**Visit note: two-armed remote-controlled robot on a stand**

The customer runs halls where seated operators do shelf and bench work through a robot, while every movement is recorded to train software. They want an upright two-armed robot on a stand. With it comes a small two-armed leader that the operator moves by hand, and through which he feels contact. They will take about 50 systems a year.

What they need:

- 5 kg at each tool flange, held for as long as the task lasts with the arm stretched level. At least 600 mm from shoulder to flange. The elbow must be able to move aside while the hand stays put.
- Shoulders 1,300 to 1,600 mm above the floor.
- Every arm joint at 150 degrees a second or more, and return to a taught point within 0.2 mm.
- Hands that take objects up to 60 mm wide and keep hold of 5 kg in a power cut. Their own tools must fit too: ISO 9409-1-31.5-4-M5.
- Views from head height and from each hand, and a record of the forces at each hand.
- It rolls through a doorway 900 mm wide and 2,100 mm high, then stands firm on uneven concrete. No more than 120 kg with the leader.
- Their cabinet supplies 48 V and 24 V DC, 1,440 W in all, two CAN FD buses and USB 3.
- A stop within the operator's reach and one on the robot. The robot's arms must not drop when power goes, and a trapped person must be freed without motor power.
- The leader must stay upright under a 100 N blow on its stop button, or 40 N from a resting hand.

It works indoors, in the dry. The cost aim is 40,000 euros a system for parts and assembly.

We have the usual machine, sheet-metal, welding and printing shops. Suppliers cover castings, forgings, mouldings, extrusions, gears, springs, rubber and circuit boards.

## Design

## What a level arm asks of its joints

The worst steady case is an arm stretched level. I set the flange 322 + 268 + 20 + 67 = 677 mm from the shoulder. I estimate the moving links at 7.5 kg, with a moment of 2.3 kg·m about the shoulder. With 5 kg at the flange:

(2.3 + 5 × 0.677) × 9.81 = 56 N·m.

The gripper's pads lie 228 mm beyond the flange. There 3.5 kg, with 1.1 kg of tools, asks about 62 N·m.

## Choices that shape the robot

| Question | Chosen | Loses, and why |
|---|---|---|
| Axes per arm | seven | six fix the elbow once the hand is placed |
| Reducer | strain wave | a planetary with 5 arcminutes of play moves the flange 0.00145 × 677 = 1 mm |
| Wrist pitch drive | joint in the forearm, crank and two rods | a 60 mm joint on the pitch axis would stand at least 30 + 31.5 = 61.5 mm from the yaw axis; rods allow 20 |
| Column | 133 × 4 pipe | a 76 × 4 pipe bends 5.7 times as far |
| Shells | printed nylon | at 50 systems a year, each moulding tool is spread over few pieces |

Both arms use the same pieces, with the right forearm turned half round. That halves the number of different machined links and serves the cost aim.

## Fourteen joints from three sizes

Each joint has a frameless motor, strain wave set, crossed roller bearing, torque sensor and spring-applied brake round a hollow shaft. The sensor lets the leader reflect contact. An 18-bit ring reads the output: one step is 360/262,144 degrees, or 0.016 mm at the flange.

| Axes | Need: 5 kg at flange / 3.5 kg at pads, N·m | Rated / peak | Motor × ratio | Brake × ratio |
|---|---|---|---|---|
| shoulder pitch, roll | 56 / 62 | 64 / 113 | 0.85 × 120 = 102 | 158 |
| arm twist, elbow | 23 / 30 | 51 / 70 | 0.68 × 100 = 68 | 62 |
| forearm twist, wrist pitch, yaw | 5 / 13 | 14 / 19 | 0.22 × 100 = 22 | 32 |

Motor torque is before gear losses. At 150 degrees a second 5 kg at the flange takes 56 × 2.62 = 147 W, or 210 W from the 250 W motor at a gear efficiency of 0.7.

Forks carry the shoulder roll, elbow and wrist yaw. A ball bearing at the far cheek takes part of the bending load.

## The wrist's rods

The crank's pins stand 52 mm apart. At 60 degrees of pitch the rods are only 52 × cos 60 = 26 mm apart, so 19 N·m puts 19 / 0.026 = 731 N in each. The eye leaves (9 − 6) × 3 = 9 mm² of steel: 81 MPa, against a yield of about 205; fatigue at the hole has to be worked out. A cup and a shelf in the cover keep fingers from the crank.

## A grip that survives a power cut

A self-locking screw actuator moves a yoke with 300 N, and two parallelogram fingers open 70 mm. The weakest point is near mid-stroke: 150 N × 24 mm / 43 mm = 84 N a jaw. At a friction of 0.6 the two jaws hold 100 N, against 49 N for 5 kg. A six-axis force sensor and a depth camera sit above each gripper.

## A stand that rolls but doesn't rock

Four 100 mm casters move it, and four M16 feet on a 600 mm square level it. Both arms level and loaded put 25 kg about 460 mm ahead of the column, which is 25 × 0.16 = 4 kg·m beyond the feet. One arm out sideways asks 12.5 × 0.39 = 4.9 kg·m. The 12 mm base plate alone answers with 43 × 0.3 = 12.9 kg·m. A 20 mm plate would add 29 kg and break the mass limit.

Those arms load the column with 112 N·m. Over its 1,220 mm the top moves 112,000 × 1,220² / (2 × 210,000 × 3.37 million) = 0.12 mm.

## The leader

Its arms are about 0.6 as long as the robot's, with the same seven axes, a servo gearmotor on each and a trigger in each handle. Milled links, and metal hubs bonded into the nylon ones, carry the set screws, where nylon would creep. The stop button faces up on a ledge 57 mm behind the post, over the foot, so a straight blow can't tip the stand.

## Materials and processes

| Pieces | Material | Process |
|---|---|---|
| base plate, column parts, leader's feet | S235 | laser or saw, grind the base plate's edge round, weld the column, powder coat |
| torso frame plates | 6061 | laser, drill; the cheeks also bored |
| forks, barrels, forearm frame, gripper case | 6061 | mill |
| upper arm | 6061 | turn, then mill the elbow end |
| joint housings, arm base, rings, tool flange | 6061 | turn, drill |
| output flanges; crank, yoke, finger links | 7075 | turn and drill; mill |
| torque sensors, motor shafts | 42CrMo4 | turn, mill; sensors ground |
| wrist rods | stainless 304 | laser, ream |
| head bracket | 5052 | laser, bend |
| shells, covers, most leader links | PA12 | powder print; visible follower shells painted |

Laser work asks for flat plates with tapped holes. Turning asks for all seats of a housing in one chucking. Printed shells need only a 2 or 3 mm wall and screw bosses.

Bought in are reducers, bearings, motors, brakes, encoder rings, servos, cameras, force sensors, actuators, the battery, casters and feet.

## Power, bus and stop

Power and one CAN FD bus an arm run from drive board to drive board through the joints' 13, 10 and 9 mm bores. Small plugs pass these ways one at a time. Gripper, sensor and camera cables loop outside the wrist, where they can be changed quickly but can also catch. The camera's cable also hangs outside the arm up to the torso. At a shelf a caught loop can pull goods down on someone, so stretch sleeves must hold the cables close all the way; whether the joints still turn freely in them, and stay cool while holding 5 kg, has to be tested.

Stop buttons on the leader, torso and cabinet lie in series in two channels. A safety relay, which the cabinet must have, cuts the one rail that feeds both gate drivers and brake coils, so the brakes close without software. After a stop, a guarded button behind each shoulder opens that arm's brakes and shorts its motors to slow its fall. When the cabinet is dead, a 48 V battery on the back of the column feeds both buttons; a lamp on it shows its charge.

## Assembly and service

1. Build each joint on the bench and run it.
2. Build each wrist, fit it to its forearm and that to its upper arm with the shoulder fork, and mate the harness halves under the elbow covers.
3. Fit casters, feet, column, battery, torso frame and power board. Add the shoulders, the arms and their tools, and mate the harness halves under the shoulder caps.
4. Close torso and head; add the outer cables.
5. Build the leader on its stand and calibrate both.

A leader servo slides out after its three seat screws and its link's set screw.

## Check against the brief

| Target | Verdict |
|---|---|
| 5 kg at the flange, level | met for torque: 56 of 64 N·m; the motors' heat has to be tested. At the pads only 3.5 kg is continuous, and its 62 of 64 N·m hangs on links still to be weighed; 5 kg needs peak torque |
| 600 mm reach, free elbow | met: 677 mm, seven axes |
| Shoulder height | met: 1,450 mm |
| 150 degrees a second | met by rating, 180; all joints can't give full power at once, as each arm is held to 12 A |
| 0.2 mm return | missed at worst: the wrist's end play is 0.15 mm, or 0.25 with four faces each 0.025 off, and the rods' pins add (0.03 + 0.03) × 87 / 26 = 0.2 mm, or 0.4 with the wrist bent 60 degrees. Shims and closer pins must take it up before the test |
| 60 mm objects, 5 kg kept in a power cut | met by calculation: 70 mm and 100 N |
| Own tools | met: ISO flange, once the force sensor is taken off; missed with the sensor and its record of forces kept, as a tool then needs an adapter plate, still to be drawn |
| Views and forces | met: three depth cameras, two force sensors |
| Doorway | met with arms hanging: 764 wide, 1,874 high |
| Firm on uneven concrete | met at rest with the feet set down. In a stop at full speed the shoulder brakes can put 2 × 158 = 316 N·m on the stand; whether its rear feet lift has to be worked out |
| 120 kg | met: 102 kg estimated, to be weighed |
| 1,440 W | met: arms 2 × 12 × 48 = 1,152 W, leader 144 W, the rest for brakes (42 W), cameras, control and charging the battery |
| Two CAN FD buses, USB 3 | met: one bus an arm, USB 3 to the camera hub; the leader's adapter needs a USB port of its own, which the customer has yet to confirm |
| Stops, no drop | buttons are on leader and torso, but the customer has yet to confirm the cabinet's relay. Arms: to be tested. The leader has no brakes and sinks |
| Freeing a person | missed for a hand caught in a gripper, otherwise to be tested; a released level arm should sink at 7 degrees a second, or 18 with 5 kg. On the cabinet's 48 V alone the button would be dead in a full power cut, so the battery feeds it then: both arms' brakes take 2 × 7 × 3 = 42 W, and its 48 × 1.5 = 72 Wh last over an hour. The gripper's screw locks itself, so each gripper needs a release worked by hand; how to reach or uncouple the screw inside its case has to be worked out |
| Leader under 100 N and 40 N | met for tipping: the blow falls inside the foot. A hand on the farther pad is about 65 mm outside its rounded corner: 40 × 0.065 = 2.6 N·m, against about 9 kg × 9.81 × 0.13 = 11 N·m. Clamp slip and slanting blows to be tested |
| Felt contact | missed with the leader's arm level, where only (2.5 − 1.86) / 0.42 = 1.5 N remains at the handle; otherwise to be tested. Springs at the leader's shoulders must carry its arms' weight; their size and place have to be worked out. Even with them the smallest servo at the wrist's pitch would cap the force below 0.6 / 0.163 = 3.7 N, so elbow and wrist pitch each have a servo one size up, which lifts that cap to 1.2 / 0.163 = 7.4 N; sideways, with the wrist bent 60 degrees, the forearm twist's servo still caps it at 0.6 / 0.141 = 4.3 N |
| 40,000 euros | still to be costed; shared arm pieces, three joint sizes, the laser-cut stand and printed shells serve it |

One small weak spot stays: the outer forearm cover's hem runs out to a thin tip that carries nothing but can chip sharp; it must be cut back to the full 2 mm wall. The base plate's edge lies at ankle height, where a square laser-cut edge could cut, so it is ground to a 2 mm radius above and below before coating.

Open points, needs still missed and not yet in the model that follows; all five hold up its release:

- freeing a hand from a gripper
- loose cables along the arms
- springs for the operator's feel of contact
- play in the wrist
- an adapter plate from force sensor to own tools

design.py (build123d, millimetres) builds the pieces and their assembly, and ends with product, the parts list, where each made piece names the folder of its shop programs. Its other words: bodies: what moves as one, the first standing still; joins: how the copies of a body hold; joints: a tree, each at 0 in the pose drawn; loops: pins that close a linkage; couples: gears, screws, belts and cables; cables: drawn only; order: each copy with the way it comes from, and how far; show: about six seconds of the product at work; yearly: how many are made in a year; spec: the ratings, loads, sizes and flows of such a product; drives: what moves each axis; tools: tool points with their payload; tolerances: datums, sizes and fits that matter, by piece. Part 1 of 5:

FILE: design.py
"""Dual-arm teleoperation robot: a follower with two seven-axis arms on a column, and its leader."""

import math
from bisect import bisect
from collections import defaultdict
from functools import cache
from itertools import accumulate
from types import SimpleNamespace as Sizes

from build123d import *


# ---- Stand
BASE_TOP, BASE_T, BASE_EDGE = 140, 12, 2  # the edge's radius, ground
LOBE_AT, LOBE_R, WAIST_AT = 250, 132, 280
FOOT_AT, FOOT_D, FOOT_STUD, FOOT_H, FOOT_NUT_Z = 300, 68, 16, 206, 161
CASTER_AT, CASTER_HOLES, WHEEL_D, WHEEL_W, CASTER_TRAIL, CASTER_SWIVELS = 250, (84, 64), 100, 32, 38, (180, 0, -5, -40)
COLUMN_D, COLUMN_WALL = 133, 4
FLANGE_D, FLANGE_T, FLANGE_PCD = 210, 10, 172
GUSSET_W, GUSSET_H, GUSSET_T = 30, 80, 8
COLUMN_TOP, TOP_PLATE_T, TOP_PLATE_HOLES = 1370, 10, (64, 76)
INLET_Z, INLET_HOLES, CLIPS = 790, 36, [(12, 1130), (160, 1188)]  # clips: angle round the column, height
POWER_INLET_Z = 300
BATTERY_Z, BATTERY_SIZE, BATTERY_HOLES = 500, (80, 120, 66), 134

# ---- Torso and head
SHOULDER_X, SHOULDER_Z = 237, 1450
TORSO_HALF, SHELL_WALL, SHELL_SEAM, SEAM_GAP = 175, 3, 6, 0.6
BIB_TOP_HALF, BIB_HALF, BIB_Z, BIB_R, BIB_RIM = 97, 82, 1406, 34, (7, 1.2)  # the sunk rim round the chest cover is wide and deep
WAIST_BEVEL, SHOULDER_EDGE = (70, 13, 16), 5  # the bevel round the column: radius at its foot, wide, high
FRAME_HALF, FRAME_DEPTH, FRAME_T, FRAME_PLATE_T, FRAME_TOP, FRAME_SCREW_Y = 60, 116, 10, 8, 1506, 44
FRONT_T, FRONT_SCREW_XS, FRONT_SCREW_ZS = 4, (-36, 0, 36), (1400, 1496)
BIB_BACK_Z, SHELL_SCREW_ZS, STOP_Z, STOP_DEPTH = 1532, (1424, 1476), 1440, 30
RELEASE_X, RELEASE_Y, RELEASE_DEPTH = 120, 80, 20  # a brake release button behind each shoulder
NECK_TOP, NECK_POST_D, NECK_PCD, HEAD_SEAM = 1640, 60, 52, -10
HEAD_BOSSES, BRACKET_T, BRACKET_W, BRACKET_BACK, BRACKET_TOP = [(-60, 1676), (60, 1676), (-56, 1800), (56, 1800)], 4, 68, 38, 1756
CAMERA_Y, CAMERA_Z, CAMERA_SIZE, CAMERA_HOLES = -86, 1731, (108, 40, 34), 45
HUB_SIZE, HUB_Y, HUB_Z, HUB_HOLES, HUB_SCREW_Z = (174, 28, 56), 88, 1272, 50, 1316
POWER_BOARD, POWER_HOLES, POWER_STANDOFF = (88, 60), (80, 52), 12
# Rows of a sculpted body: (station, left, right, the two depths, fullness: 2 is an ellipse, 6 nearly square).
TORSO_ROWS = [(1292, -77, 77, -80, 80, 2), (1308, -83, 83, -83, 83, 2), (1326, -92, 92, -85, 85, 2.1), (1346, -102, 102, -85, 85, 2.2),
              (1363, -117, 117, -85, 85, 2.3), (1376, -141, 141, -85, 85, 2.3), (1388, -173, 173, -85, 85, 2.4), (1412, -203, 203, -85, 85, 2.5),
              (1450, -218, 218, -84, 84, 2.6), (1488, -200, 200, -78, 78, 2.6), (1512, -165, 165, -70, 70, 2.6), (1527, -132, 132, -64, 64, 2.5),
              (1542, -103, 103, -57, 57, 2.4), (1553, -85, 85, -52, 52, 2.3), (1566, -66, 66, -48, 48, 2.2), (1586, -54, 54, -44, 44, 2),
              (1612, -46, 46, -41, 41, 2), (NECK_TOP, -43, 43, -40, 40, 2)]
HEAD_ROWS = [(1572, -9, 9, -72, -56, 2), (1576, -24, 24, -86, -38, 2), (1587, -39, 39, -97, -14, 2), (1606, -53, 53, -105, 20, 2.1),
             (1636, -68, 68, -112, 50, 2.2), (1676, -80, 80, -117, 70, 2.2), (1726, -89, 89, -118, 84, 2.2), (1776, -92, 92, -113, 89, 2.2),
             (1819, -84, 84, -99, 78, 2.2), (1851, -63, 63, -76, 55, 2.1), (1868, -35, 35, -47, 26, 2), (1874, -9, 9, -20, -2, 2)]
VISOR = [(-140, 1739), (-84, 1761, 6), (-84, 1697, 30), (-125, 1629)]  # side view of the recess in the face
VISOR_HALF, VISOR_ARCH = 68, 46  # front view: its half width, and the radius of its upper corners

# ---- Arm: lengths along the hanging arm
UPPER_ARM, ELBOW_OFFSET, FOREARM, WRIST_OFFSET, TOOL_FLANGE = 322, 18, 268, 20, 67
NECK_LENGTH, NECK_D, BASE_D, BASE_FLANGE_D, BASE_PCD, BASE_SPIGOT = 54, 72, 90, 112, 101, 88
SHOULDER_BARREL_D, SHOULDER_BARREL_HALF, SHOULDER_HALF, SHOULDER_FLOOR, SHOULDER_CAP_D = 88, 51, 66, 68, 67
SLOT_R, LINER_T, LINER_TOP, LINER_SCREW_X, TWIST_FACE = 24, 2, 53, 33, 76
CAP_RING, CAP_GROOVE = (63, 1), (63.4, 1.4, 3.2)  # an O-ring; its groove's diameter, width, and distance from the cap's face
LEAD_IN_ANGLE, LEAD_IN_DEPTH, LEAD_IN_MOUTH_R, LEAD_IN_FOOT_R = 20, 1, 0.2, 1  # that ring's lead-in in the fork (ISO 3601-2), and the radii of its edges
ARM_SEAM, ARM_TOP_D, ARM_LOW_D, ARM_BORE, ARM_RING_D, ARM_RING_T, ARM_RING_PCD = 105, 94, 83, 76, 90, 6, 83
ARM_UNDERCUTS, ARM_WELL, COVER_BOSS_R = [(85, -137, -180), (82, -180, -236)], (30, -281), 4.5  # hollows that save weight: diameter and stations
ELBOW_LEDGE = (-21, -46)  # the flat on the fork's lip, under the barrel: its face, and its foot
ELBOW_BARREL_D, ELBOW_BARREL_HALF, ELBOW_CHEEK, ELBOW_FLOOR, FOREARM_SEAM, FOREARM_FACE = 76, 44, 49.5, 39, 59, 47
RING_DOWEL_AT = 30  # the dowels of the arm's base and of the ring in the upper arm, in degrees
ROLL_RANGE = (-10, 190)  # from hanging: the joint itself turns 120 each way from level, but the fork meets the torso just beyond these
ELBOW_COVER_SCREWS = [(-16, -26), (24, -30)]
FRAME_RING_D, FRAME_RING_END, STRUT_HALF, COVER_SCREW_Z, COVER_TIE, COVER_TIP = 72, 90, (26, 20), 67, (30, 166), 238
WRIST_DRIVE, CRANK_R, CRANK_FACE, CRANK_T, ROD_W, ROD_T, FOREARM_FLAT, COVER_WALL = 74, 26, 30.5, 5, 9, 3, 45.5, 2
GUARD_R, GUARD_BACK, GUARD_GAP, ROD_PIN_D, ROD_PIN_SUNK, ROD_PIN_HEAD, PIVOT_D, PIVOT_L, PIVOT_THREAD, THRUST_T = 33, 18, 6.5, 5, 1.5, (8.5, 2), 6, 10, (5, 6), 0.5
PIVOT_PLAY, PIVOT_BAND = 0.15, 0.025  # end play of the wrist between its tines; each face that sets it is held to plus or minus this
WRIST_BARREL_D, WRIST_BARREL_HALF, WRIST_HALF = 63, 39.5, 48.5  # the barrel is as slim as a size 14 reducer lets it be
WRIST_FLOOR, WRIST_CAP_D, COLLAR_D, COLLAR_END = 42, 40, 64, 57
SHOULDER_WAY, NECK_WAY_D, ELBOW_WAY, WRIST_WAY, WRIST_NOTCH, PLUG_WAY = 36, 11, (27, 5), (-14, 32), (7, 5), 9  # cable ways
CONNECTOR, CAP_CONNECTORS, ELBOW_WINDOW = (6, 3.2, 10), 8, ((1, -22), 8)  # a mated pair; from the shoulder's axis; the window's upper end and width
WRIST_CLIP, TOOL_FUSE = (7.6, 4, 6), (8, 30)  # the clip's size; the ends of the fuse holder, from the forearm's axis
COLLAR_BORE, COLLAR_SCREW_Z, TINE_IN, TINE_OUT, TINE_HALF, PLUG_X, PLUG_Z, SOCKET_WALL = 54, 52, 29, 35, 8, 52, 150, 12
SHOULDER_ROWS = [(-51, -9, 9, -52, 52, 4), (-48, -19, 19, -58, 58, 5), (-41, -32, 32, -63, 63, 6), (-29, -43, 43, -66, 66, 6), (-14, -50, 50, -67, 67, 6),
                 (0, -52, 52, -67, 67, 6), (16, -51, 51, -67, 67, 6), (33, -49, 49, -67, 67, 5.5), (52, -47, 47, -63, 63, 4.2),
                 (72, -47, 47, -55, 55, 2.8), (90, -47, 47, -49, 49, 2.1), (ARM_SEAM, -47, 47, -47, 47, 2)]
ELBOW_ROWS = [(-38, -50, 50, -6, 6, 5), (-35, -52, 52, -17, 17, 6), (-27, -54, 54, -28, 28, 6), (-14, -55, 55, -37, 37, 6), (0, -55, 55, -40, 39, 6),
              (15, -55, 55, -45, 37, 5.5), (28, -54, 54, -52, 31, 4.5), (40, -52, 52, -57, 24, 3.2), (50, -47, 47, -58, 22, 2.4), (FOREARM_SEAM, -40, 40, -58, 22, 2)]
FOREARM_ROWS = [(60, -40, 40, -40, 40, 2), (85, -39, 39, -39, 39, 2), (112, -38, 38, -37, 37, 2.1), (136, -38, 41, -36, 36, 2.3), (152, -40, 48, -36, 36, 2.8),
                (168, -45, 55, -37, 37, 3.5), (186, -48, 58, -37, 37, 4), (205, -48.5, 58, -37, 37, 4), (216, -47.5, 58, -37, 37, 4), (228, -45.5, 57, -37, 37, 4),
                (248, -42, 54, -33, 33, 4)]
FOREARM_HEM = [(-60, -246), (-39, -246, 3), (-33, -228, 12), (52, -227, 5), (55, -238), (70, -238), (70, -260), (-60, -260)]  # front view of the covers' lower edge
HEM_BEVEL, FOREARM_TONGUE = [(37.4, -214), (34, -228), (34, -260)], [(38, -222), (0, -252, 24)]  # side views of the bevel over that edge, and of half the inner tip
WRIST_ROWS = [(-28, -6, 6, -44.5, 44.5, 5), (-26, -13, 13, -46.5, 46.5, 6), (-20, -21, 21, -48.5, 48.5, 7), (-10, -27, 27, -49.5, 49.5, 8), (0, -29, 29, -49.5, 49.5, 8),
              (10, -28, 28, -49.5, 49.5, 8), (20, -24, 24, -49.5, 49.5, 6), (30, -20, 20, -47.5, 47.5, 4), (37, -22, 22, -42.5, 42.5, 3), (43, -30, 30, -36, 36, 2.2),
              (48, -32, 32, -32, 32, 2), (COLLAR_END, -32, 32, -32, 32, 2)]
SCOOP = [(-44, -241), (-26, -262, 60), (-14, -288)]  # side view of the hollow that the forearm folds into
ARM_BACK, ARM_CONE_END = [(18, -322), (38, -288, 60), (44, -250)], -328  # side view of the back of the upper arm
POSE = {"left": (7.3, 12, -3, 11), "right": (9.4, 12, 6, 15)}

# ---- Joints: stations are measured back from the output face; screws are (size, count, length)
# The reducers are high-torque cup sets of sizes 20, 17 and 14 with the large hub bore: circular splines 70, 60 and 50 on circles of 62, 54 and 44,
#   and 29, 26.5 and 23.5 from the spline's face (lip) to the cup's hub. spigot: the spline's, diameter and length; hub: the cup's, bore and outside
# pilot, bearing: the trunnion and the outside of its bearing; shaft, rear: the same of the motor; tail: the cable tube's two bearings, outside and width
# face, ring: front and back of the output bearing's outer ring; holding: the brake's diameter, length and N m; trunnion: flange, thickness, screw circle, size, length
LARGE = Sizes(name="L", d=82, pcd=76, race=63, link_pcd=50, flex=50.8, spline_d=70, spline_pcd=62, spigot=(54, 3), hub=(20, 32), hub_pcd=26, hub_t=3,
              body=68, stator=60, rotor=35, pilot=20, bearing=27, shaft=17, rear=23, tube=15, bore=13, tail=(21, 4), encoder=29,
              board=57, board_pcd=51, board_hole=12, dowel=3, dowel_at=180, cheek=6, holding=(56, 14.5, 1.32), trunnion=(40, 2.5, 30, 3, 8),
              lip=6.5, spline=14, face=20.3, ring=27.3, cup=35.7, sensor=40.7, flange=45.5, winding=67.2, brake=82,
              mount=(3, 8, 35), tie=(3, 2, 25), link=(4, 6, 12), spline_screw=(3, 16, 16), hub_screw=(3, 12, 8), brake_screw=(2.5, 3, 6),
              ratio=120, watts=250, motor_torque=0.85, motor_lead=3.4, rated=64, peak=113)
MEDIUM = Sizes(name="M", d=72, pcd=66, race=55, link_pcd=43, flex=43.2, spline_d=60, spline_pcd=54, spigot=(48, 2.5), hub=(17, 27.2), hub_pcd=22.4, hub_t=3,
               body=58, stator=52, rotor=29, pilot=17, bearing=23, shaft=15, rear=21, tube=12, bore=10, tail=(18, 4), encoder=29,
               board=57, board_pcd=51, board_hole=12, dowel=3, dowel_at=0, cheek=5, holding=(48, 14, 0.62), trunnion=(34, 1.8, 26, 2, 6),
               lip=5.5, spline=12, face=17.3, ring=23.3, cup=32.2, sensor=36.2, flange=42.5, winding=55.2, brake=69.5,
               mount=(3, 6, 30), tie=(3, 2, 25), link=(3, 6, 10), spline_screw=(3, 16, 14), hub_screw=(2.5, 12, 6), brake_screw=(2.5, 3, 6),
               ratio=100, watts=160, motor_torque=0.68, motor_lead=3.4, rated=51, peak=70)
SMALL = Sizes(name="S", d=60, pcd=55, race=45, link_pcd=32, flex=35.6, spline_d=50, spline_pcd=44, spigot=(38, 2), hub=(14, 23), hub_pcd=19, hub_t=2.4,
              body=46, stator=42, rotor=24, pilot=15, bearing=21, shaft=12, rear=18, tube=10, bore=9, tail=(15, 4), encoder=23,
              board=45.5, board_pcd=40, board_hole=10, dowel=2, dowel_at=0, cheek=4, holding=(39, 14, 0.32), trunnion=(26.5, 2.5, 20.5, 2, 6),
              lip=4.5, spline=10.5, face=15.3, ring=20.3, cup=28.2, sensor=31.2, flange=35.5, winding=46.2, brake=60.5,
              mount=(2.5, 4, 25), tie=(2.5, 2, 20), link=(2.5, 4, 8), spline_screw=(3, 8, 12), hub_screw=(2, 12, 5), brake_screw=(2, 3, 6),
              ratio=100, watts=120, motor_torque=0.22, motor_lead=2.2, rated=14, peak=19)
BEARING_W, WALL_T, BOARD_T, SHIM_T, PILOT_DEPTH, END_COVER_T, JOINT_SPEED = 4, 2.5, 1.6, 0.2, 5.5, 5, 180
SLIP, GLUE, TIGHT, GEAR_FIT = 0.04, 0.05, 0.03, 0.02  # on the diameter: play of a pilot, bond line, interference of a press fit, play of the gears' pilots (H6/g6)
RETAIN, WIDE_FIT, BEARING_GRIP = 0.03, 0.08, 0.01  # bond line round a ball bearing; play of covers, caps and rings; grip of an inner ring
CAM_FLAT, BRAKE_FLAT, FOIL_T, CUP_WALL, CAM_FIT = 0.3, 0.8, 0.3, 0.3, 0.01  # depths of the motor shaft's flats; play of the wave generator on its bearing (H5)
REBATE, SPLINE_DOWELS, OUTPUT_HUB, SEAL_BOSS, SEAL_W, LEAD_SLOT = 2, (90, 270), 11, 3.5, 3, 7  # the output flange's hub ends at this station
CAM_W, CAM_HUB, REGISTER, SPRING_T, SPRING_GAP = 7, 6, 2, 0.8, 0.6  # the wave spring is drawn 0.2 higher than its gap
READ_HEAD, READ_GAP, RING_T, MOTOR_TRACK, RING_GAP, GAUGE_GROOVE = 0.9, 0.4, 1.6, 2.5, 0.7, (3.6, 1.1)  # the groove is wide and deep
POST_ANGLES, BRAKE_ANGLES, TRUNNION_ANGLES, SEAT_DOWEL_AT, CAP_T = (90, 210, 330), (60, 180, 300), (60, 180, 300), 180, 2

# ---- Tool: stations are measured down from the tool flange (ISO 9409-1-31.5-4-M5)
ISO_PCD, ISO_PILOT, TOOL_D, SENSOR_END, ADAPTER_END, MOUNT_STEP, MOUNT_END, MOUNT_D, SENSOR_PCD = 31.5, 20, 62, 22, 29, 43, 72, 56, 44
ADAPTER_SPIGOT, MOUNT_SCREW_Z, SENSOR_LAMPS, PIN_HEAD = 54, 34, ((226, 2), (242, 5)), (6, 1.5)  # lamp and zeroing key: angle, diameter
SENSOR_DOWEL_AT = 22
CLAMP_D, CLAMP_H, HAND_CAMERA, HAND_CAMERA_Y, CAMERA_ARM_T = 70, 27, (42, 42, 23), -72, 4
PALM_HALF, PALM_T, PALM_LENGTH, PALM_WAY, PALM_BEVEL, INNER_PIVOT, OUTER_PIVOT = 22, 13, 108, 26, 2.5, (33, -92), (44, -90)
LINK_LENGTH, LINK_W, LINK_T, LINK_OPEN, FINGER_W, FINGER_LENGTH, JAW_OPEN, PAD_T, PIN_D, PIN_GRIP = 44, 6, 8, 9, 14, 32, 70, 2, 3, 0.02
YOKE_PIN, YOKE_RISE, PALM_SCREWS, PALM_MOUNT = 9, 12, [(16, -16), (-16, -16), (16, -48), (-16, -48)], (32, 14)
ACTUATOR_D, ACTUATOR_L, ACTUATOR_NOSE, ACTUATOR_FLANGE = 22, 100, -62, (32, 4.2)  # its flange is wide and thick
GRIP_PUSH, GRIP_SPEED = (300, 360), 10
LINK_SHUT = math.degrees(math.asin(math.sin(math.radians(LINK_OPEN)) - JAW_OPEN / 2 / LINK_LENGTH))
LEVER_SWING = (LINK_OPEN - LINK_SHUT) / 2
YOKE_TRAVEL = 2 * (INNER_PIVOT[0] - YOKE_PIN) * math.tan(math.radians(LEVER_SWING))

# ---- Leader
LEADER_AT, LEADER_Z, LEADER_SHOULDER, LEADER_BOX, LEADER_CONE = (611, -44), 770, 142, (180, 56, 96), (117, 36)
LEADER_TUBE, LEADER_BARREL_D, LEADER_STEM, LEADER_PLATE, LEADER_TWIST, LEADER_UPPER, LEADER_CRANK, SWING_DROP, SWING_TOP = 28, 29, 26, 10, 79, 160, 30, 31, 17.5
LEADER_SEAM, LEADER_BLEND, HUB_FACE = 0.6, [(4, 19.5), (11, 18.5), (15, 15.5), (19, 14), (24, 13.5)], 25  # a stem's blend: from the barrel's axis, half width
LEADER_FORE_TWIST, LEADER_FORE, LEADER_CROSS, LEADER_HAND, LEADER_BAR, LEADER_GRIP, GRIP_RISE, TRIGGER_AT = 65, 98, 57, 106, 72, 90, 30, 26
# Planetary servo gearmotors of 22 mm with a solid shaft: length, grams, N m rated and at peak, degrees a second
SERVOS = {"Shoulder servo": (56, 110, 2.5, 3.5, 180), "Arm servo": (50, 95, 1.2, 1.5, 240), "Servo": (41, 85, 0.6, 0.9, 360)}
SERVO_D, SERVO_PILOT, SERVO_PCD, SERVO_SHAFT, SHAFT_FLAT, FLAT_AT, SOCKET_AT = 22, (10, 1.5), 17, (6, 16), 0.5, 150, 7.5
SERVO_FLANGE, SERVO_ANGLES, SEAT_ANGLES, LOOP_ROOM, PLUG_ROOM = (24.4, 4.5), (90, 210, 330), (30, 150, 270), 3.2, 2
LINK_HUB, HUB_WAY, METAL_WAY, CRANK_GROOVE, BARREL_CAP_D = (19, 8), 6.6, 8.2, (7, 5), 26  # the hub across its flats and long; the harness's hole from the shaft
LEADER_STOP, STOP_LEDGE, TRIGGER_NODE = (20, 57, 10), (46, 41), (20.7, 24)  # the stop button's seat; its ledge, wide and high; the node's diameter and length
REST_WAIST, REST_PAD, REST_KNOB, REST_SCREWS = 76, (122, 2), (28, 12), (80, (90, 210, 330))
STAND_T, STAND_SIZE, STAND_SHIFT, REST_AT, REST_FOOT_D, REST_Z, REST_SIZE = 6, (300, 330), (-1, 10), (584, -150), 184, 443, (452, 84, 3)
POST_D, POST_WALL, SLIDER_D, SLEEVE_D, SLEEVE_H, POST_TOPS, SLIDER_WALLS = 28, 2, 22, 32, 52, (452, 248), (4, 2)
LEADER_POSE = {"left": (-22, -2, 8, -14, 9, 3, 4), "right": (-25, 12, 14, -11, 10, 3, 6)}  # the seven axes, in degrees
LEADER_WIRE, LEADER_WAY, LEADER_CAP_T, CRANK_PLATE, GLAND_AT = 0.9, 5, 1.5, 9, (-28, -30)  # the ribbon's thickness

# ---- Cables. Sockets on the boards, in degrees or from the middle
BUS_SOCKETS, BRAKE_SOCKET, GAUGE_SOCKET, ARM_SOCKET = (150, 270), 34, 62, 37
# As they hang outside each arm: to the gripper, to the force sensor, from the hand camera round the wrist, and on up to the hub.
OUTER_CABLES = {
    "left": ([(384, 12, 898), (420, 6, 813), (442, 0, 754), (431, -4, 707), (392, -8, 682)], [(388, 6, 895), (430, -4, 780), (426, -4, 735), (405, -4, 725), (376, -3, 748)],
             [(415, -55, 716), (446, -15, 751)],
             [(434, 12, 809), (400, 24, 894), (376, 32, 985), (357, 32, 1088), (351, 34, 1197), (330, 46, 1305), (250, 76, 1387), (190, 84, 1398), (120, 96, 1390)]),
    "right": ([(-398, 14, 900), (-431, 10, 833), (-454, 6, 759), (-436, 8, 707), (-402, 22, 683)], [(-398, 8, 880), (-409, 6, 808), (-401, 10, 762)],
              [(-274, -78, 730), (-259, -83, 749), (-276, -83, 768), (-305, -76, 772), (-338, -60, 776), (-385, -38, 748), (-422, -18, 735), (-448, 14, 766)],
              [(-428, 26, 832), (-402, 50, 895), (-345, 68, 1005), (-310, 66, 1136), (-274, 68, 1312), (-240, 74, 1384), (-201, 80, 1401), (-146, 90, 1387), (-105, 98, 1362)])}
POWER_CABLE = [(0, 150, POWER_INLET_Z), (-8, 215, 147), (-12, 310, 147), (-14, 345, 7), (-15, 382, 7)]  # behind the column
DATA_CABLE = [(30, 136, 786), (69, 125, 745), (98, 112, 623), (148, 75, 441), (230, 20, 307), (316, -40, 218), (436, -112, 134), (562, -178, 73), (664, -200, 32), (795, -200, 3),
              (874, -259, 3), (896, -359, 3)]
LEADER_CABLE = [(610, 8, 648), (584, 0, 490), (552, -50, 280), (539, -120, 146), (551, -180, 69), (588, -245, 24), (620, -300, 3), (652, -358, 3)]


# ---------------------------------------------------------------- Modelling helpers
ALONG_DOWN = Plane((0, 0, 0), x_dir=(0, 0, -1), z_dir=(0, -1, 0))  # stations run down; depths are back, front
ALONG_UP = Plane((0, 0, 0), x_dir=(0, 0, 1), z_dir=(0, 1, 0))  # stations run up; depths are front, back


def oval(x, y0, y1, z0, z1, n):
    """The section of a sculpted body at station x."""
    y, half, mid, edges = (y0 + y1) / 2, (y1 - y0) / 2, (z0 + z1) / 2, []
    for high in (z1 - mid, z0 - mid):
        turns = [k * math.pi / 400 for k in range(401)]
        rise = [abs(math.sin(t)) ** (2 / n) if 0 < k < 400 else 0 for k, t in enumerate(turns)]
        fine = [Vector(x, y + half * math.copysign(abs(math.cos(t)) ** (2 / n), math.cos(t)), mid + high * r) for t, r in zip(turns, rise)]
        run = [0, *accumulate((b - a).length for a, b in zip(fine, fine[1:]))]
        spots = [(bisect(run, s := run[-1] * k / 16) - 1, s) for k in range(1, 16)]
        points = [fine[0], *(fine[i] + (fine[i + 1] - fine[i]) * ((s - run[i]) / (run[i + 1] - run[i])) for i, s in spots), fine[-1]]
        ways = [Vector(0, 0, way * high).normalized() * (run[-1] / 16) for way in (1, -1)]
        edges.append(Edge.make_spline(points, ways, parameters=list(range(17)), scale=False))
    return Wire(edges)


def even(rows, count):
    """Rows at even steps, on curves that pass through the given ones and never overshoot them."""
    steps = [math.hypot(b[0] - a[0], max(abs(v - u) for u, v in zip(a[1:5], b[1:5]))) for a, b in zip(rows, rows[1:])]
    rates = [[(v - u) / h for u, v in zip(a, b)] for a, b, h in zip(rows, rows[1:], steps)]
    slopes = [rates[0], *([2 * p * q / (p + q) if p * q > 0 else 0 for p, q in zip(a, b)] for a, b in zip(rates, rates[1:])), rates[-1]]
    out = []
    for i in range(count):
        s, k = i * sum(steps) / (count - 1), 0
        while k < len(steps) - 1 and s > steps[k]:
            s, k = s - steps[k], k + 1
        t, h = s / steps[k], steps[k]
        out.append([(1 + 2 * t) * (1 - t) ** 2 * a + t * (1 - t) ** 2 * h * p + t * t * (3 - 2 * t) * b + t * t * (t - 1) * h * q
                    for a, b, p, q in zip(rows[k], rows[k + 1], slopes[k], slopes[k + 1])])
    return out


def sculpted(rows, at, wall=0.0, closed=False, count=22):
    """A smooth solid through the rows; with a wall, the room inside it, which runs past open ends."""
    if wall and closed:
        middle = [(a + b) / 2 for a, b in zip(rows[0], rows[-1])][0]
        share = 1 - wall / (rows[-1][0] - middle)
        rows = [(middle + (r[0] - middle) * share, *(r[i] + wall * (1 if i % 2 else -1) for i in range(1, 5)), r[5]) for r in rows]
    elif wall:
        near = [(rows[max(k - 1, 0)], rows[min(k + 1, len(rows) - 1)]) for k in range(len(rows))]
        rows = [(r[0] + (k == len(rows) - 1) - (k == 0),
                 *(r[i] + wall * math.hypot(1, (b[i] - a[i]) / (b[0] - a[0])) * (1 if i % 2 else -1) for i in range(1, 5)), r[5])
                for k, (r, (a, b)) in enumerate(zip(rows, near))]
    return Solid.make_loft([at * oval(*r) for r in even(rows, count)])


def chamfered(points):
    """A polygon's corners; a third number on a corner is its chamfer."""
    out = []
    for before, p, after in zip(points[-1:] + points[:-1], points, points[1:] + points[:1]):
        if len(p) == 2:
            out.append(p)
            continue
        for q in (before, after):
            share = p[2] / math.dist(p[:2], q[:2])
            out.append((p[0] + (q[0] - p[0]) * share, p[1] + (q[1] - p[1]) * share))
    return out


def half_section(points, plane=Plane.XZ):
    """The sketch that a turned piece is revolved from: (radius, z), with a chamfer as a third number."""
    return plane * Face(Wire.make_polygon(chamfered(points)))


def outline(points, plane=Plane.XY):
    """A sketch from its corners; a third number on a corner is its radius."""
    face = Face(Wire.make_polygon([p[:2] for p in points]))
    if face.normal_at().Z < 0:
        face = Face(Wire.make_polygon([p[:2] for p in points[::-1]]))
    for p in points:
        if len(p) == 3:
            face = face.fillet_2d(p[2], [min(face.vertices(), key=lambda v: math.dist((v.X, v.Y), p[:2]))])
    return plane * face


def both_sides(points):
    """The whole outline from its right half."""
    return points + [(-p[0], *p[1:]) for p in points[::-1]]


def ring(bore, outside, top, bottom):
    """The half section of a plain ring."""
    return half_section([(bore / 2, top), (outside / 2, top), (outside / 2, bottom), (bore / 2, bottom)])


def facing(at, way):
    """A place on a face that looks along way."""
    return Plane(origin=at, z_dir=way).location


def polar(radius, angle, z=0.0):
    return Vector(radius * math.cos(math.radians(angle)), radius * math.sin(math.radians(angle)), z)


def circle_of(pcd, angles, z=0.0, way=1, frame=Location()):
    """Places on a bolt circle, on a face that looks along +z or -z."""
    return [frame * facing(polar(pcd / 2, a, z), (0, 0, way)) for a in angles]


def round_the(diameter, angles, z):
    """Places round a cylinder, looking outward."""
    return [facing(polar(diameter / 2, a, z), polar(1, a)) for a in angles]


def spaced(count, first=0.0):
    return [first + k * 360 / count for k in range(count)]


def corners(x, y):
    return [(i * x / 2, j * y / 2) for i in (1, -1) for j in (1, -1)]


PITCH = {2: 0.4, 2.5: 0.45, 3: 0.5, 4: 0.7, 5: 0.8, 6: 1, 8: 1.25, 10: 1.5, 12: 1.75, 16: 2}
CLEAR = {2: 2.4, 2.5: 2.9, 3: 3.4, 4: 4.5, 5: 5.5, 6: 6.6, 8: 9, 10: 11}
HEAD = {2: 3.8, 2.5: 4.5, 3: 5.5, 4: 7, 5: 8.5, 6: 10, 8: 13, 10: 16}
DRILL_POINT = math.tan(math.radians(20))


def holes(places, d, depth, kind="drill", blind=False, seat=None, sink=0.0):
    """Holes from the places inward. kind: drill, tap, ream or flat (bottomed); seat: a counterbore's diameter and depth; sink: a countersink's diameter."""
    wall = [(seat[0] / 2, 0), (seat[0] / 2, -seat[1]), (d / 2, -seat[1])] if seat else [(sink / 2, 0), (d / 2, (d - sink) / 2)] if sink else [(d / 2, 0)]
    wall.append((d / 2, -depth))
    if blind and kind in ("tap", "ream"):
        pilot, more = (d - PITCH[d], 2 * PITCH[d]) if kind == "tap" else (d - 0.2, 0.8)
        wall += [(pilot / 2, -depth), (pilot / 2, -depth - more)]
    tip = wall[-1][1] - (wall[-1][0] * DRILL_POINT if blind and kind != "flat" else 0)
    tool = Solid.revolve(half_section([(0, 0), *wall, (0, tip)]), 360, Axis.Z)
    add([place * tool for place in places], mode=Mode.SUBTRACT)


def posts(places, d, length, mode=Mode.ADD):
    """Bosses (or round pockets) from the places inward."""
    add([place * Pos(0, 0, -length) * Solid.make_cylinder(d / 2, length) for place in places], mode=mode)


def slab(x=(-400, 400), y=(-400, 400), z=(-400, 2000)):
    """All that lies between these planes."""
    return Solid.make_box(x[1] - x[0], y[1] - y[0], z[1] - z[0], Plane((x[0], y[0], z[0])))


# ---------------------------------------------------------------- Outer bodies
@cache
def torso_skin(wall=0.0):
    return sculpted(TORSO_ROWS, ALONG_UP, wall, count=30)


@cache
def head_skin(wall=0.0):
    return sculpted(HEAD_ROWS, ALONG_UP, wall, closed=True, count=26)


def fork_skin(rows, count):
    """It runs out straight at its seam."""
    seam, *section = rows[-1]
    return (sculpted([*rows, (seam + 16, *section)], ALONG_DOWN, count=count) & slab(z=(-seam, 100))).solid()


@cache
def shoulder_skin():
    return fork_skin(SHOULDER_ROWS, 24)


@cache
def elbow_skin():
    return fork_skin(ELBOW_ROWS, 25)


@cache
def forearm_skin(wall=0.0):
    return sculpted(FOREARM_ROWS, ALONG_DOWN, wall)


@cache
def wrist_skin():
    return fork_skin(WRIST_ROWS, 30)


def bib_outline(grow=0.0):
    """Front view of the black chest and neck cover."""
    return outline(both_sides([(BIB_HALF + grow, BIB_Z - grow, BIB_R + grow), (BIB_TOP_HALF + grow, 1560), (BIB_TOP_HALF + grow, 1700)]), Plane.XZ)


def obround(a, b, width, plane=Plane.XY):
    """The sketch of a bar with round ends about two centres."""
    with BuildSketch() as bar:
        with Locations(((a[0] + b[0]) / 2, (a[1] + b[1]) / 2)):
            SlotCenterToCenter(math.dist(a, b), width, rotation=math.degrees(math.atan2(b[1] - a[1], b[0] - a[0])))
    return plane * bar.sketch


def axes_at(origin, z, x):
    return Plane(origin=origin, x_dir=x, z_dir=z).location


X, Y, Z = Vector(1, 0, 0), Vector(0, 1, 0), Vector(0, 0, 1)
# Each joint's output face, in the coordinates of the link that holds it; z points out of the joint.
JOINT_1 = axes_at((-NECK_LENGTH, 0, 0), X, Y)
JOINT_2 = axes_at((0, -SHOULDER_BARREL_HALF - 1, 0), -Y, -Z)
JOINT_3 = axes_at((0, 0, -TWIST_FACE), Z, X)
JOINT_4 = axes_at((ELBOW_BARREL_HALF + 0.5, 0, 0), X, Z)
SEAT_4 = JOINT_4 * Rot(0, 0, 60)  # its housing is turned so that the harness passes its board's screws
JOINT_5 = axes_at((0, 0, -FOREARM_FACE), Z, Y)
JOINT_6 = axes_at((CRANK_FACE, 0, WRIST_DRIVE - FOREARM), X, Y)
JOINT_7 = axes_at((0, -WRIST_BARREL_HALF - 0.5, 0), -Y, X)
SEAT_7 = JOINT_7 * Rot(0, 0, 45)  # its housing is turned so that its screws pass the wrist's pivots
ELBOW_AXIS = Pos(0, -ELBOW_OFFSET, -UPPER_ARM)
FOREARM_AXIS = Pos(0, ELBOW_OFFSET, 0)
TOOL_SOCKET = axes_at((PLUG_X, 0, -PLUG_Z), X, Z)


def far_side(joint):
    """The matching face of a fork's other cheek."""
    return joint * Pos(0, 0, -2 * joint.position.length) * Rot(180, 0, 0)


# ---------------------------------------------------------------- Joint pieces; z = 0 is the output face
def mount_angles(j):
    return spaced(j.mount[1], 180 / j.mount[1])


def link_angles(j):
    return spaced(j.link[1], 180 / j.link[1])


def spline_angles(j):
    return spaced(j.spline_screw[1], 180 / j.spline_screw[1])


def tie_angles(j):
    return spaced(j.tie[1], 360 / j.mount[1])


def bolt_holes(j, z, depth):
    holes(circle_of(j.pcd, mount_angles(j) + tie_angles(j), z), CLEAR[j.mount[0]], depth)


def bearing_seat(outside):
    return (outside + RETAIN) / 2


def socket_radius(j):
    return j.board / 2 - 7.5


def rear_bearing_z(j):
    """The front face of the motor's rear bearing, which lies inside the brake."""
    return 9 - j.brake


def tail_z(j):
    """The back of the motor's rear bearing, and the two faces of the cable tube's tail bearing."""
    face = -j.brake - 5
    return rear_bearing_z(j) - BEARING_W, face + j.tail[1], face


def tube_end(j):
    """The faces of both encoder rings lie here too."""
    return tail_z(j)[2] - RING_T


def board_z(j):
    return tube_end(j) - READ_GAP - READ_HEAD


TUBE_SHOULDER = -PILOT_DEPTH - 0.8


def output_flange_profile(j):
    pilot, tube, r, boss, hub = j.pilot / 2, (j.tube + BEARING_GRIP - TIGHT) / 2, j.spline_d / 2, j.spline_pcd / 2 - 3, j.tube / 2 + 2
    return [(pilot, 0, 0.4), (boss, 0, 0.2), (boss, -REBATE), (r, -REBATE, 0.2), (r, -j.lip, 0.2), (pilot + 1.5, -j.lip), (pilot + 1.5, -PILOT_DEPTH - 1.5),
            (hub, -PILOT_DEPTH - 1.5), (hub, 0.5 - OUTPUT_HUB), (hub - 1, 0.5 - OUTPUT_HUB), (hub - 1, -OUTPUT_HUB), (tube, -OUTPUT_HUB, 0.3), (tube, TUBE_SHOULDER),
            (j.bore / 2, TUBE_SHOULDER), (j.bore / 2, -PILOT_DEPTH, 0.5), (pilot, -PILOT_DEPTH)]


def make_output_flange(j):
    """Screwed through the circular spline to the output bearing; the next link screws into its face. It is set true to the spline's rim
    within 0.01 on a dial, and two dowel holes are then reamed on into the spline."""
    with BuildPart() as flange:
        revolve(half_section(output_flange_profile(j)), Axis.Z)
        holes(circle_of(j.spline_pcd, spline_angles(j), -REBATE), CLEAR[j.spline_screw[0]], j.lip - REBATE)
        holes(circle_of(j.spline_pcd, SPLINE_DOWELS, -REBATE), 3, j.lip - REBATE, "ream")
        holes(circle_of(j.link_pcd, link_angles(j)), j.link[0], j.lip, "tap")
        holes(circle_of(j.link_pcd, [j.dowel_at]), j.dowel, j.lip, "ream")
    return flange.part


def make_cable_tube(j):
    """Ground outside, and pressed against a shoulder in the output flange. The wave generator runs on a ball bearing at its root, the motor shaft's tail on another."""
    with BuildPart() as tube:
        revolve(ring(j.bore, j.tube + BEARING_GRIP, TUBE_SHOULDER, tube_end(j)), Axis.Z)
    return tube.part


def raceway(j, gap):
    r, end = j.race / 2 + gap, -j.ring - REGISTER
    middle = (end - j.face) / 2
    return [(r, middle + 1), (r - 1, middle), (r, middle - 1), (r, end)]


def make_output_bearing_inner(j):
    """The reducer maker's bearing for this set: the circular spline's spigot and screws go into a flange in front of the raceway."""
    bore, r, back = j.spigot[0] / 2, j.spline_d / 2, 0.3 - j.face
    with BuildPart() as inner:
        revolve(half_section([(bore, -j.spline, 0.3), (r, -j.spline, 0.2), (r, back), (j.race / 2, back), *raceway(j, 0), (bore, -j.ring - REGISTER)]), Axis.Z)
        holes(circle_of(j.spline_pcd, spline_angles(j), -j.spline), j.spline_screw[0], -back - j.spline, "flat", blind=True)
    return inner.part


def gear_bore(j):
    return j.pcd - CLEAR[j.mount[0]] - 2.6


def make_output_bearing_outer(j):
    spigot = (gear_bore(j) - GEAR_FIT) / 2
    with BuildPart() as outer:
        revolve(half_section([(j.d / 2, -j.face, 0.3), (j.race / 2 + 0.05, -j.face), *raceway(j, 0.05), (spigot, -j.ring - REGISTER, 0.3), (spigot, -j.ring),
                              (j.d / 2, -j.ring)]), Axis.Z)
        bolt_holes(j, -j.face, j.ring - j.face)
    return outer.part


def make_circular_spline(j):
    """Its spigot centres it in the output bearing's bore."""
    bore, r, spigot, end = j.flex / 2 + 0.2, j.spline_d / 2, (j.spigot[0] - GEAR_FIT) / 2, -j.spline - j.spigot[1]
    with BuildPart() as spline:
        revolve(half_section([(bore, -j.lip), (r, -j.lip, 0.3), (r, -j.spline, 0.3), (spigot, -j.spline), (spigot, end, 0.3), (bore, end)]), Axis.Z)
        holes(circle_of(j.spline_pcd, spline_angles(j), -j.lip), CLEAR[j.spline_screw[0]], j.spline - j.lip)
        holes(circle_of(j.spline_pcd, SPLINE_DOWELS, -j.lip), 3, j.spline - j.lip, "ream")
    return spline.part


def hub_angles(j):
    return spaced(j.hub_screw[1], 180 / j.hub_screw[1])


def hub_face(j):
    """The front of the flexspline's hub, under its screws' heads."""
    return SHIM_T + j.hub_t - j.cup


def make_flexspline(j):
    """Its hub is centred on the torque sensor's spigot; the diaphragm round it is 6 to 9 wide."""
    r, (bore, hub), bottom, mouth = j.flex / 2, (d / 2 for d in j.hub), SHIM_T - j.cup, -j.lip - 0.5
    web = bottom + 1
    with BuildPart() as cup:
        revolve(outline([(r - CUP_WALL, mouth), (r, mouth), (r, web, 0.5 + CUP_WALL), (hub, web, 0.5), (hub, bottom), (bore, bottom), (bore, hub_face(j)),
                         (hub, hub_face(j)), (hub, web + CUP_WALL, 0.5), (r - CUP_WALL, web + CUP_WALL, 0.5)], Plane.XZ), Axis.Z)
        holes(circle_of(j.hub_pcd, hub_angles(j), hub_face(j)), CLEAR[j.hub_screw[0]], j.hub_t)
    return cup.part


def make_friction_shim(j):
    with BuildPart() as shim:
        revolve(ring(j.hub[0] + 0.4, j.hub[1], SHIM_T - j.cup, -j.cup), Axis.Z)
        holes(circle_of(j.hub_pcd, hub_angles(j), SHIM_T - j.cup), CLEAR[j.hub_screw[0]], SHIM_T)
    return shim.part


def cam_bearing_z(j):
    """The back of the bearing inside the wave generator."""
    return -OUTPUT_HUB - j.tail[1]


def shaft_flats(j):
    """The flats that drive the wave generator and the brake disc: distance from the axis, front end, rear end."""
    nose = cam_bearing_z(j) - SPRING_GAP - 0.8
    return (j.shaft / 2 - CAM_FLAT, nose, nose - CAM_HUB), (j.shaft / 2 + 1 - BRAKE_FLAT, -j.winding, rear_bearing_z(j))


def make_wave_generator(j):
    """A rigid plug, bored to order. The bearing in its bore centres it on the output, and with that in the circular spline; the motor shaft's nose
    stops on its lip. Its cam is drawn round, and the set's teeth are left out"""
    bore, seat, r, (flat, nose, end) = (j.shaft + GEAR_FIT) / 2, (j.tail[0] + CAM_FIT) / 2, j.flex / 2 - CUP_WALL - 0.2, shaft_flats(j)[0]
    top, back, hollow, step, floor, lip = -j.lip - 0.5, -j.lip - CAM_W, j.pilot / 2 + 2, -PILOT_DEPTH - 2, cam_bearing_z(j) - SPRING_GAP, j.tube / 2 + 0.3
    with BuildPart() as cam:
        revolve(half_section([(hollow, top), (r - 4, top), (r - 4, top - 0.6), (r - 1, top - 0.6), (r - 1, top), (r, top, 0.3), (r, back, 0.3), (seat + 2, back),
                              (seat + 2, floor - 2), (bore + 2, floor - 2), (bore + 2, end, 0.3), (bore, end, 0.3), (bore, nose), (lip, nose), (lip, floor), (seat, floor),
                              (seat, step, 0.3), (hollow, step)]), Axis.Z)
        add(slab((flat + GEAR_FIT, bore + 0.5), (-3, 3), (end, nose)))
    return cam.part


def make_wave_spring(j):
    """In the wave generator: preloads the motor's front and rear bearings and takes up the scatter of their span. Its waves are left out"""
    with BuildPart() as spring:
        revolve(ring(j.tail[0] - 2.4, j.tail[0] - 0.4, cam_bearing_z(j), cam_bearing_z(j) - SPRING_T), Axis.Z)
    return spring.part


def gear_housing_profile(j):
    bore, r, end = gear_bore(j) / 2, j.d / 2, -j.cup - REGISTER
    return [(bore, -j.ring, 0.3), (r, -j.ring, 0.3), (r, end, 0.3), (bore, end, 0.3)]


def make_gear_housing(j):
    """One bore centres both the output bearing and the torque sensor."""
    with BuildPart() as housing:
        revolve(half_section(gear_housing_profile(j)), Axis.Z)
        bolt_holes(j, -j.ring, j.cup + REGISTER - j.ring)
    return housing.part


def housing_face(j):
    return -j.sensor - 1


def sensor_boss(j):
    return (j.hub_pcd + j.hub_screw[0]) / 2 + 0.8


def sensor_spigots(j):
    """Their radii, ground in one chucking: for the flexspline, the gear housing and the motor housing."""
    return (j.hub[0] - GEAR_FIT) / 2, (gear_bore(j) - GEAR_FIT) / 2, (j.stator + GLUE - SLIP) / 2


def torque_sensor_profile(j, turned=False):
    """As turned, it has no trough between the seal's boss and the rear spigot."""
    (spigot, front, back), bore, seal = sensor_spigots(j), j.shaft / 2 + 0.2, j.shaft / 2 + 2
    rim, boss, end = housing_face(j) - REGISTER, sensor_boss(j), -j.sensor - SEAL_BOSS
    trough = [] if turned else [(j.stator / 2 - 1.4, rim), (j.stator / 2 - 1.4, -j.sensor), (boss, -j.sensor)]
    return [(bore, hub_face(j)), (spigot, hub_face(j), 0.3), (spigot, -j.cup), (front, -j.cup, 0.3), (front, -j.cup - REGISTER), (j.d / 2, -j.cup - REGISTER, 0.2),
            (j.d / 2, housing_face(j), 0.2), (back, housing_face(j)), (back, rim, 0.3), *trough, (boss, rim), (boss, end), (seal, end, 0.3), (seal, end + SEAL_W),
            (bore, end + SEAL_W)]


def sensor_windows(j):
    return sensor_boss(j) + 1.3, j.stator / 2 - 2.5


def hub_thread(j):
    return j.hub_screw[2] - j.hub_t - SHIM_T + 1.5 * PITCH[j.hub_screw[0]]


def make_torque_sensor(j):
    """A spoked wheel between the flexspline and the housing; its rear spigot enters the stator's seat."""
    inner, outer = sensor_windows(j)
    with BuildPart() as wheel:
        revolve(half_section(torque_sensor_profile(j)), Axis.Z)
        with BuildSketch(Plane.XY.offset(-j.sensor)) as windows:
            Circle(outer)
            Circle(inner, mode=Mode.SUBTRACT)
            with PolarLocations(outer / 2, 6, 30):
                Rectangle(outer + 2, j.d / 14, mode=Mode.SUBTRACT)
            fillet(windows.vertices(), 1.2 if j is SMALL else 1.7)
        extrude(amount=j.sensor - j.cup, mode=Mode.SUBTRACT)
        add(slab((outer, j.d), (-3, 3), (-j.flange, housing_face(j))), mode=Mode.SUBTRACT)  # the gauges' lead
        bolt_holes(j, -j.cup - REGISTER, -housing_face(j) - j.cup - REGISTER)
        holes(circle_of(j.hub_pcd, hub_angles(j), -j.cup), j.hub_screw[0], hub_thread(j), "tap", blind=True)
    return wheel.part

def make_gauge_foil(j):
    """Bonded to the back of the spokes with its bridge of strain gauges; it also shuts the windows against the grease."""
    inner, outer = sensor_windows(j)
    with BuildPart() as foil:
        revolve(ring(2 * inner - 2.2, 2 * outer + 1.8, -j.sensor, -j.sensor - FOIL_T), Axis.Z)
    return foil.part


def make_shaft_seal(j):
    """Lip and rim are drawn as free: each is squeezed 0.1."""
    lip, r, top = j.shaft / 2 - 0.1, j.shaft / 2 + 2.1, SEAL_W - j.sensor - SEAL_BOSS
    with BuildPart() as seal:
        revolve(half_section([(lip, top - 0.3), (lip + 0.8, top - 0.3), (lip + 1.2, top - 2), (r - 0.6, top - 2), (r - 0.6, top), (r, top), (r, top - SEAL_W),
                              (lip + 0.7, top - SEAL_W), (lip, top - 1)]), Axis.Z)
    return seal.part


def brake_boss(j):
    """The radius of the boss that holds the rear bearing inside the brake."""
    return j.tail[0] / 2 + 2.9


def motor_housing_profile(j, turned=False):
    """As turned, it has a rim in place of the posts, and no trough round the bearing's boss."""
    seat, wall, r, top, boss = (j.stator + GLUE) / 2, -j.brake - WALL_T, j.body / 2, rear_bearing_z(j), brake_boss(j)
    back = [(r, board_z(j)), (j.board_pcd / 2 - 3.5, board_z(j)), (j.board_pcd / 2 - 3.5, wall)] if turned else [(r, wall)]
    trough = [] if turned else [(boss, top), (boss, -j.brake), (seat - 1, -j.brake), (seat - 1, top)]
    return [(seat, housing_face(j), 0.4), (j.d / 2, housing_face(j), 0.3), (j.d / 2, -j.flange, 0.5), (r, -j.flange), *back, (boss - 1.4, wall), (boss - 1.4, top - BEARING_W - 1),
            (j.rear / 2 - 1, top - BEARING_W - 1), (j.rear / 2 - 1, top - BEARING_W), (bearing_seat(j.rear), top - BEARING_W), (bearing_seat(j.rear), top, 0.3), *trough,
            (seat - 0.8, top), (seat - 0.8, -j.winding), (seat, -j.winding)]


def slot_floor(j):
    return j.holding[0] / 2 - 4


def make_motor_housing(j):
    wall, (wide, deep) = -j.brake - WALL_T, GAUGE_GROOVE
    with BuildPart() as housing:
        revolve(half_section(motor_housing_profile(j)), Axis.Z)
        posts(circle_of(j.board_pcd, POST_ANGLES, board_z(j), -1), 5, wall - board_z(j))
        # The leads of motor and brake come out by an open slot; that of the gauges is laid into a notch, and a groove along the outside
        extrude(obround((0, -j.winding - 2), (0, board_z(j)), LEAD_SLOT, Plane.YZ.offset(slot_floor(j))), j.d, mode=Mode.SUBTRACT)
        extrude(obround((0, 0), (0, -j.sensor - 3.4), wide, Plane.YZ.offset(j.stator / 2 - 1)), j.d, mode=Mode.SUBTRACT)
        add(slab((j.body / 2 - deep, j.d), (-wide / 2, wide / 2)), mode=Mode.SUBTRACT)
        holes(circle_of(j.board_pcd, POST_ANGLES, board_z(j), -1), 2, 5, "tap", blind=True)
        holes(circle_of(brake_pcd(j), BRAKE_ANGLES, wall, -1), CLEAR[j.brake_screw[0]], WALL_T, sink=2.24 * j.brake_screw[0])
        flange = j.flange + housing_face(j)
        holes(circle_of(j.pcd, mount_angles(j), housing_face(j)), CLEAR[j.mount[0]], flange)
        holes(circle_of(j.pcd, tie_angles(j), housing_face(j)), j.tie[0], flange, "tap")
        holes(circle_of(j.pcd, [SEAT_DOWEL_AT], housing_face(j)), j.dowel, flange, "ream")
    return housing.part


def rotor_z(j):
    return -j.sensor - SEAL_BOSS - 0.5


def motor_shaft_profile(j):
    bore, r, nose, end = j.tube / 2 + 0.25, j.shaft / 2, shaft_flats(j)[0][1], tail_z(j)[1] + 0.8
    seat = r + BEARING_GRIP / 2  # k5
    return [(bore, nose, 0.2), (r, nose, 0.3), (r, rotor_z(j)), (r + 1, rotor_z(j), 0.2), (r + 1, rear_bearing_z(j), 0.2), (seat, rear_bearing_z(j)), (seat, end, 0.3), (bore, end, 0.2)]


def make_motor_shaft(j):
    with BuildPart() as shaft:
        revolve(half_section(motor_shaft_profile(j)), Axis.Z)
        for flat, front, rear in shaft_flats(j):
            add(slab(x=(flat, j.shaft), z=(rear, front)), mode=Mode.SUBTRACT)
    return shaft.part


def make_stator(j):
    top, r, bore = -j.sensor - 0.8, j.stator / 2, j.rotor / 2 + 0.5
    with BuildPart() as stator:
        revolve(half_section([(bore + 1, top, 1), (r - 3.5, top, 1), (r - 3.5, top - 3), (r, top - 3), (r, -j.winding, 0.5), (r - 1.5, -j.winding), (r - 1.5, 0.5 - j.winding),
                              (bore, 0.5 - j.winding), (bore, top - 3), (bore + 1, top - 3)]), Axis.Z)
    return stator.part


def make_rotor(j):
    with BuildPart() as rotor:
        revolve(ring(j.shaft + 2 + GLUE, j.rotor, rotor_z(j), 0.5 - j.winding), Axis.Z)
    return rotor.part


def brake_pcd(j):
    return j.holding[0] - 6


def make_brake(j):
    """From the front: the end plate, the disc's room inside the spacers, and 10 of armature and magnet body."""
    top, r, bore = j.holding[1] - j.brake, j.holding[0] / 2, brake_boss(j) + 0.1
    with BuildPart() as brake:
        revolve(half_section([(j.shaft / 2 + 3.5, top), (r, top), (r, -j.brake, 0.3), (bore, -j.brake, 0.3), (bore, top - 4), (r - 3, top - 4), (r - 3, top - 1.2),
                              (j.shaft / 2 + 3.5, top - 1.2)]), Axis.Z)
        holes(circle_of(brake_pcd(j), BRAKE_ANGLES, -j.brake, -1), j.brake_screw[0], 4.5, "flat", blind=True)
    return brake.part


def make_brake_disc(j):
    """It floats along the shaft's flat, between the brake's plates."""
    top, r, bore = j.holding[1] - j.brake, j.holding[0] / 2 - 3.4, (j.shaft + 2 + SLIP) / 2
    with BuildPart() as disc:
        revolve(half_section([(bore, top, 0.4), (bore + 2, top), (bore + 2, top - 1.4), (r, top - 1.4), (r, top - 3.8), (bore, top - 3.8)]), Axis.Z)
        add(slab((shaft_flats(j)[1][0] + SLIP / 2, bore + 0.3), (-4.2, 4.2), (top - 3.8, top)))
    return disc.part


def motor_track(j):
    """The inner and outer radius of the motor's encoder ring."""
    return j.encoder / 2 + RING_GAP, j.encoder / 2 + RING_GAP + MOTOR_TRACK


def encoder_hub_profile(j):
    (shoulder, floor, face), (inner, outer) = tail_z(j), motor_track(j)
    bore, seat, step = (j.shaft + BEARING_GRIP + GEAR_FIT) / 2, (j.tail[0] + GEAR_FIT) / 2, inner - RETAIN / 2
    collar, sleeve = j.shaft / 2 + 1, j.tail[0] / 2 + 1.2
    return [(bore, shoulder, 0.3), (collar, shoulder), (collar, shoulder - 1.3), (sleeve, shoulder - 1.3, 0.2), (sleeve, face + 2), (outer, face + 2), (outer, face + 0.7),
            (step, face + 0.7), (step, face, 0.2), (seat, face, 0.3), (seat, floor), (bore, floor, 0.5)]


def make_encoder_hub(j):
    """On the motor shaft's tail, against the rear bearing's inner ring; it holds the cable tube's bearing and carries the motor's encoder ring."""
    with BuildPart() as hub:
        revolve(half_section(encoder_hub_profile(j)), Axis.Z)
    return hub.part


def make_motor_encoder_ring(j):
    (inner, outer), seat = motor_track(j), tail_z(j)[2] + 0.7
    with BuildPart() as magnet:
        revolve(half_section([(inner, seat, 0.3), (outer, seat), (outer, tube_end(j)), (inner, tube_end(j))]), Axis.Z)
    return magnet.part


def make_output_encoder_ring(j):
    """Its collar stops on the inner ring of the tube's bearing, which sets it square and at its gap."""
    bore, seat = (j.tube + GEAR_FIT) / 2, tail_z(j)[2]
    with BuildPart() as magnet:
        revolve(half_section([(bore, seat), (bore + 1, seat), (bore + 1, seat - 0.3), (j.encoder / 2, seat - 0.3), (j.encoder / 2, tube_end(j)), (bore, tube_end(j))]), Axis.Z)
    return magnet.part


def make_drive_board(j):
    """The bare board; its underside carries the read heads and faces the rings."""
    with BuildPart() as board:
        revolve(ring(j.board_hole, j.board, BOARD_T, 0), Axis.Z)
        holes(circle_of(j.board_pcd, [-a for a in POST_ANGLES], BOARD_T), 2.2, BOARD_T)
    return board.part


def make_ball_bearing(bore, outside, width, inner):
    """One ring of a thin-section ball bearing, on z = 0."""
    step = bore / 2 + 1.1 + (0 if inner else 0.05)
    edge = (bore if inner else outside) / 2
    with BuildPart() as race:
        revolve(half_section([(edge, 0, 0.2), (step, 0), (step, width / 2 - 0.6), (step + 0.5, width / 2), (step, width / 2 + 0.6), (step, width), (edge, width, 0.2)]), Axis.Z)
    return race.part


END_COVERS = {"L": (84, 76, 3), "M": (72, 65, 2.5), "S": (60, 54, 2)}  # diameter, screw circle, screw size
END_COVER_ANGLES = (30, 150, 270)


def end_cover_profile(j):
    r = (END_COVERS[j.name][0] - WIDE_FIT) / 2
    seat = bearing_seat(j.bearing)
    return [(seat, 0, 0.3), (r, 0, 0.3), (r, -END_COVER_T, 0.4), (j.bearing / 2 - 1, -END_COVER_T), (j.bearing / 2 - 1, -BEARING_W), (seat, -BEARING_W)]


def make_end_cover(j):
    """Shuts a barrel behind the drive board and holds the fork's second bearing."""
    _, pcd, screw = END_COVERS[j.name]
    with BuildPart() as cover:
        revolve(half_section(end_cover_profile(j)), Axis.Z)
        holes(circle_of(pcd, END_COVER_ANGLES), CLEAR[screw], END_COVER_T, sink=2.24 * screw)
    return cover.part


def trunnion_top(j):
    return j.cheek + j.trunnion[1]


def trunnion_profile(j):
    r, flange, bore, top, end = (j.pilot - GEAR_FIT) / 2, j.trunnion[0] / 2, j.pilot / 2 - 2, trunnion_top(j), 0.2 - PILOT_DEPTH
    inside = [(0, end), (0, top)] if j is SMALL else [(bore, end, 0.5), (bore, top, 0.5)]
    return [(flange, top, 0.3), (flange, j.cheek), (r, j.cheek), (r, end, 0.3), *inside]


def make_trunnion(j):
    """A flanged stub axle, screwed to a fork's cheek: it pilots the output flange on one side, and goes right through the bearing on the other."""
    _, thickness, pcd, screw, _ = j.trunnion
    with BuildPart() as pin:
        revolve(half_section(trunnion_profile(j)), Axis.Z)
        holes(circle_of(pcd, TRUNNION_ANGLES, trunnion_top(j)), CLEAR[screw], thickness, sink=2.24 * screw)
        if j is SMALL:
            holes([Pos(0, 0, trunnion_top(j))], 3, trunnion_top(j) - 0.2 + PILOT_DEPTH, "tap")
    return pin.part


def trunnion_threads(j, cheek):
    holes(circle_of(j.trunnion[2], TRUNNION_ANGLES, j.cheek, 1, cheek), j.trunnion[3], j.cheek, "tap")


def make_bush(bore, outside, length, fit):
    """A plain bush or washer on z = 0."""
    r = (outside + fit) / 2
    with BuildPart() as bush:
        revolve(half_section([(bore / 2, 0, 0.1), (r, 0, 0.2), (r, length, 0.2), (bore / 2, length, 0.1)]), Axis.Z)
    return bush.part


# Bore, outside, length, and the grip or bond line on the outside
BUSHES = {"Cable bush L": (LARGE.bore, LARGE.pilot - 4, 13, -GLUE), "Cable bush M": (MEDIUM.bore, MEDIUM.pilot - 4, 12, -GLUE),
          "Rod bush": (ROD_PIN_D, ROD_PIN_D + 1, ROD_T, TIGHT),
          "Needle bearing": (PIVOT_D, 10, TINE_OUT - TINE_IN, TIGHT), "Thrust washer": (PIVOT_D + 0.2, 12, THRUST_T, 0)}


def seat_holes(j, at):
    """The threads and the dowel hole in the shoulder that a joint sits on."""
    holes(circle_of(j.pcd, mount_angles(j), -j.flange, 1, at), j.mount[0], j.mount[2] + j.face - j.flange + 1, "tap", blind=True)
    holes(circle_of(j.pcd, [SEAT_DOWEL_AT], -j.flange, 1, at), j.dowel, j.dowel + 2, "ream", blind=True)


def joint_seat(j, at, mouth, end):
    """Bores a link for a joint, from the station mouth to the station end, and taps its shoulder."""
    head, body = j.d / 2 + 0.05, j.body / 2 + 0.1
    revolve(at * half_section([(0, 1), (head + 0.4, 1), (head + 0.4, -mouth), (head, -mouth - 0.4), (head, -j.flange), (body, -j.flange, 0.5), (body, -end), (0, -end)]),
            Axis(at), mode=Mode.SUBTRACT)
    seat_holes(j, at)


def cover_seat(j, at, hollow=0):
    """Behind the cover a barrel is hollowed this deep round its motor, but for the three screws' bosses."""
    d, pcd, screw = END_COVERS[j.name]
    posts([at], d, END_COVER_T, Mode.SUBTRACT)
    if hollow:
        with BuildSketch() as room:
            Circle(d / 2 - 1.5)
            with PolarLocations(pcd / 2, len(END_COVER_ANGLES), END_COVER_ANGLES[0]):
                Circle(COVER_BOSS_R, mode=Mode.SUBTRACT)
            fillet([v for v in room.vertices() if abs(v.Y) > 1], 8.5)
        extrude(at * room.sketch, -hollow, mode=Mode.SUBTRACT)
    holes(circle_of(pcd, END_COVER_ANGLES, -END_COVER_T, 1, at), screw, 6, "tap", blind=True)
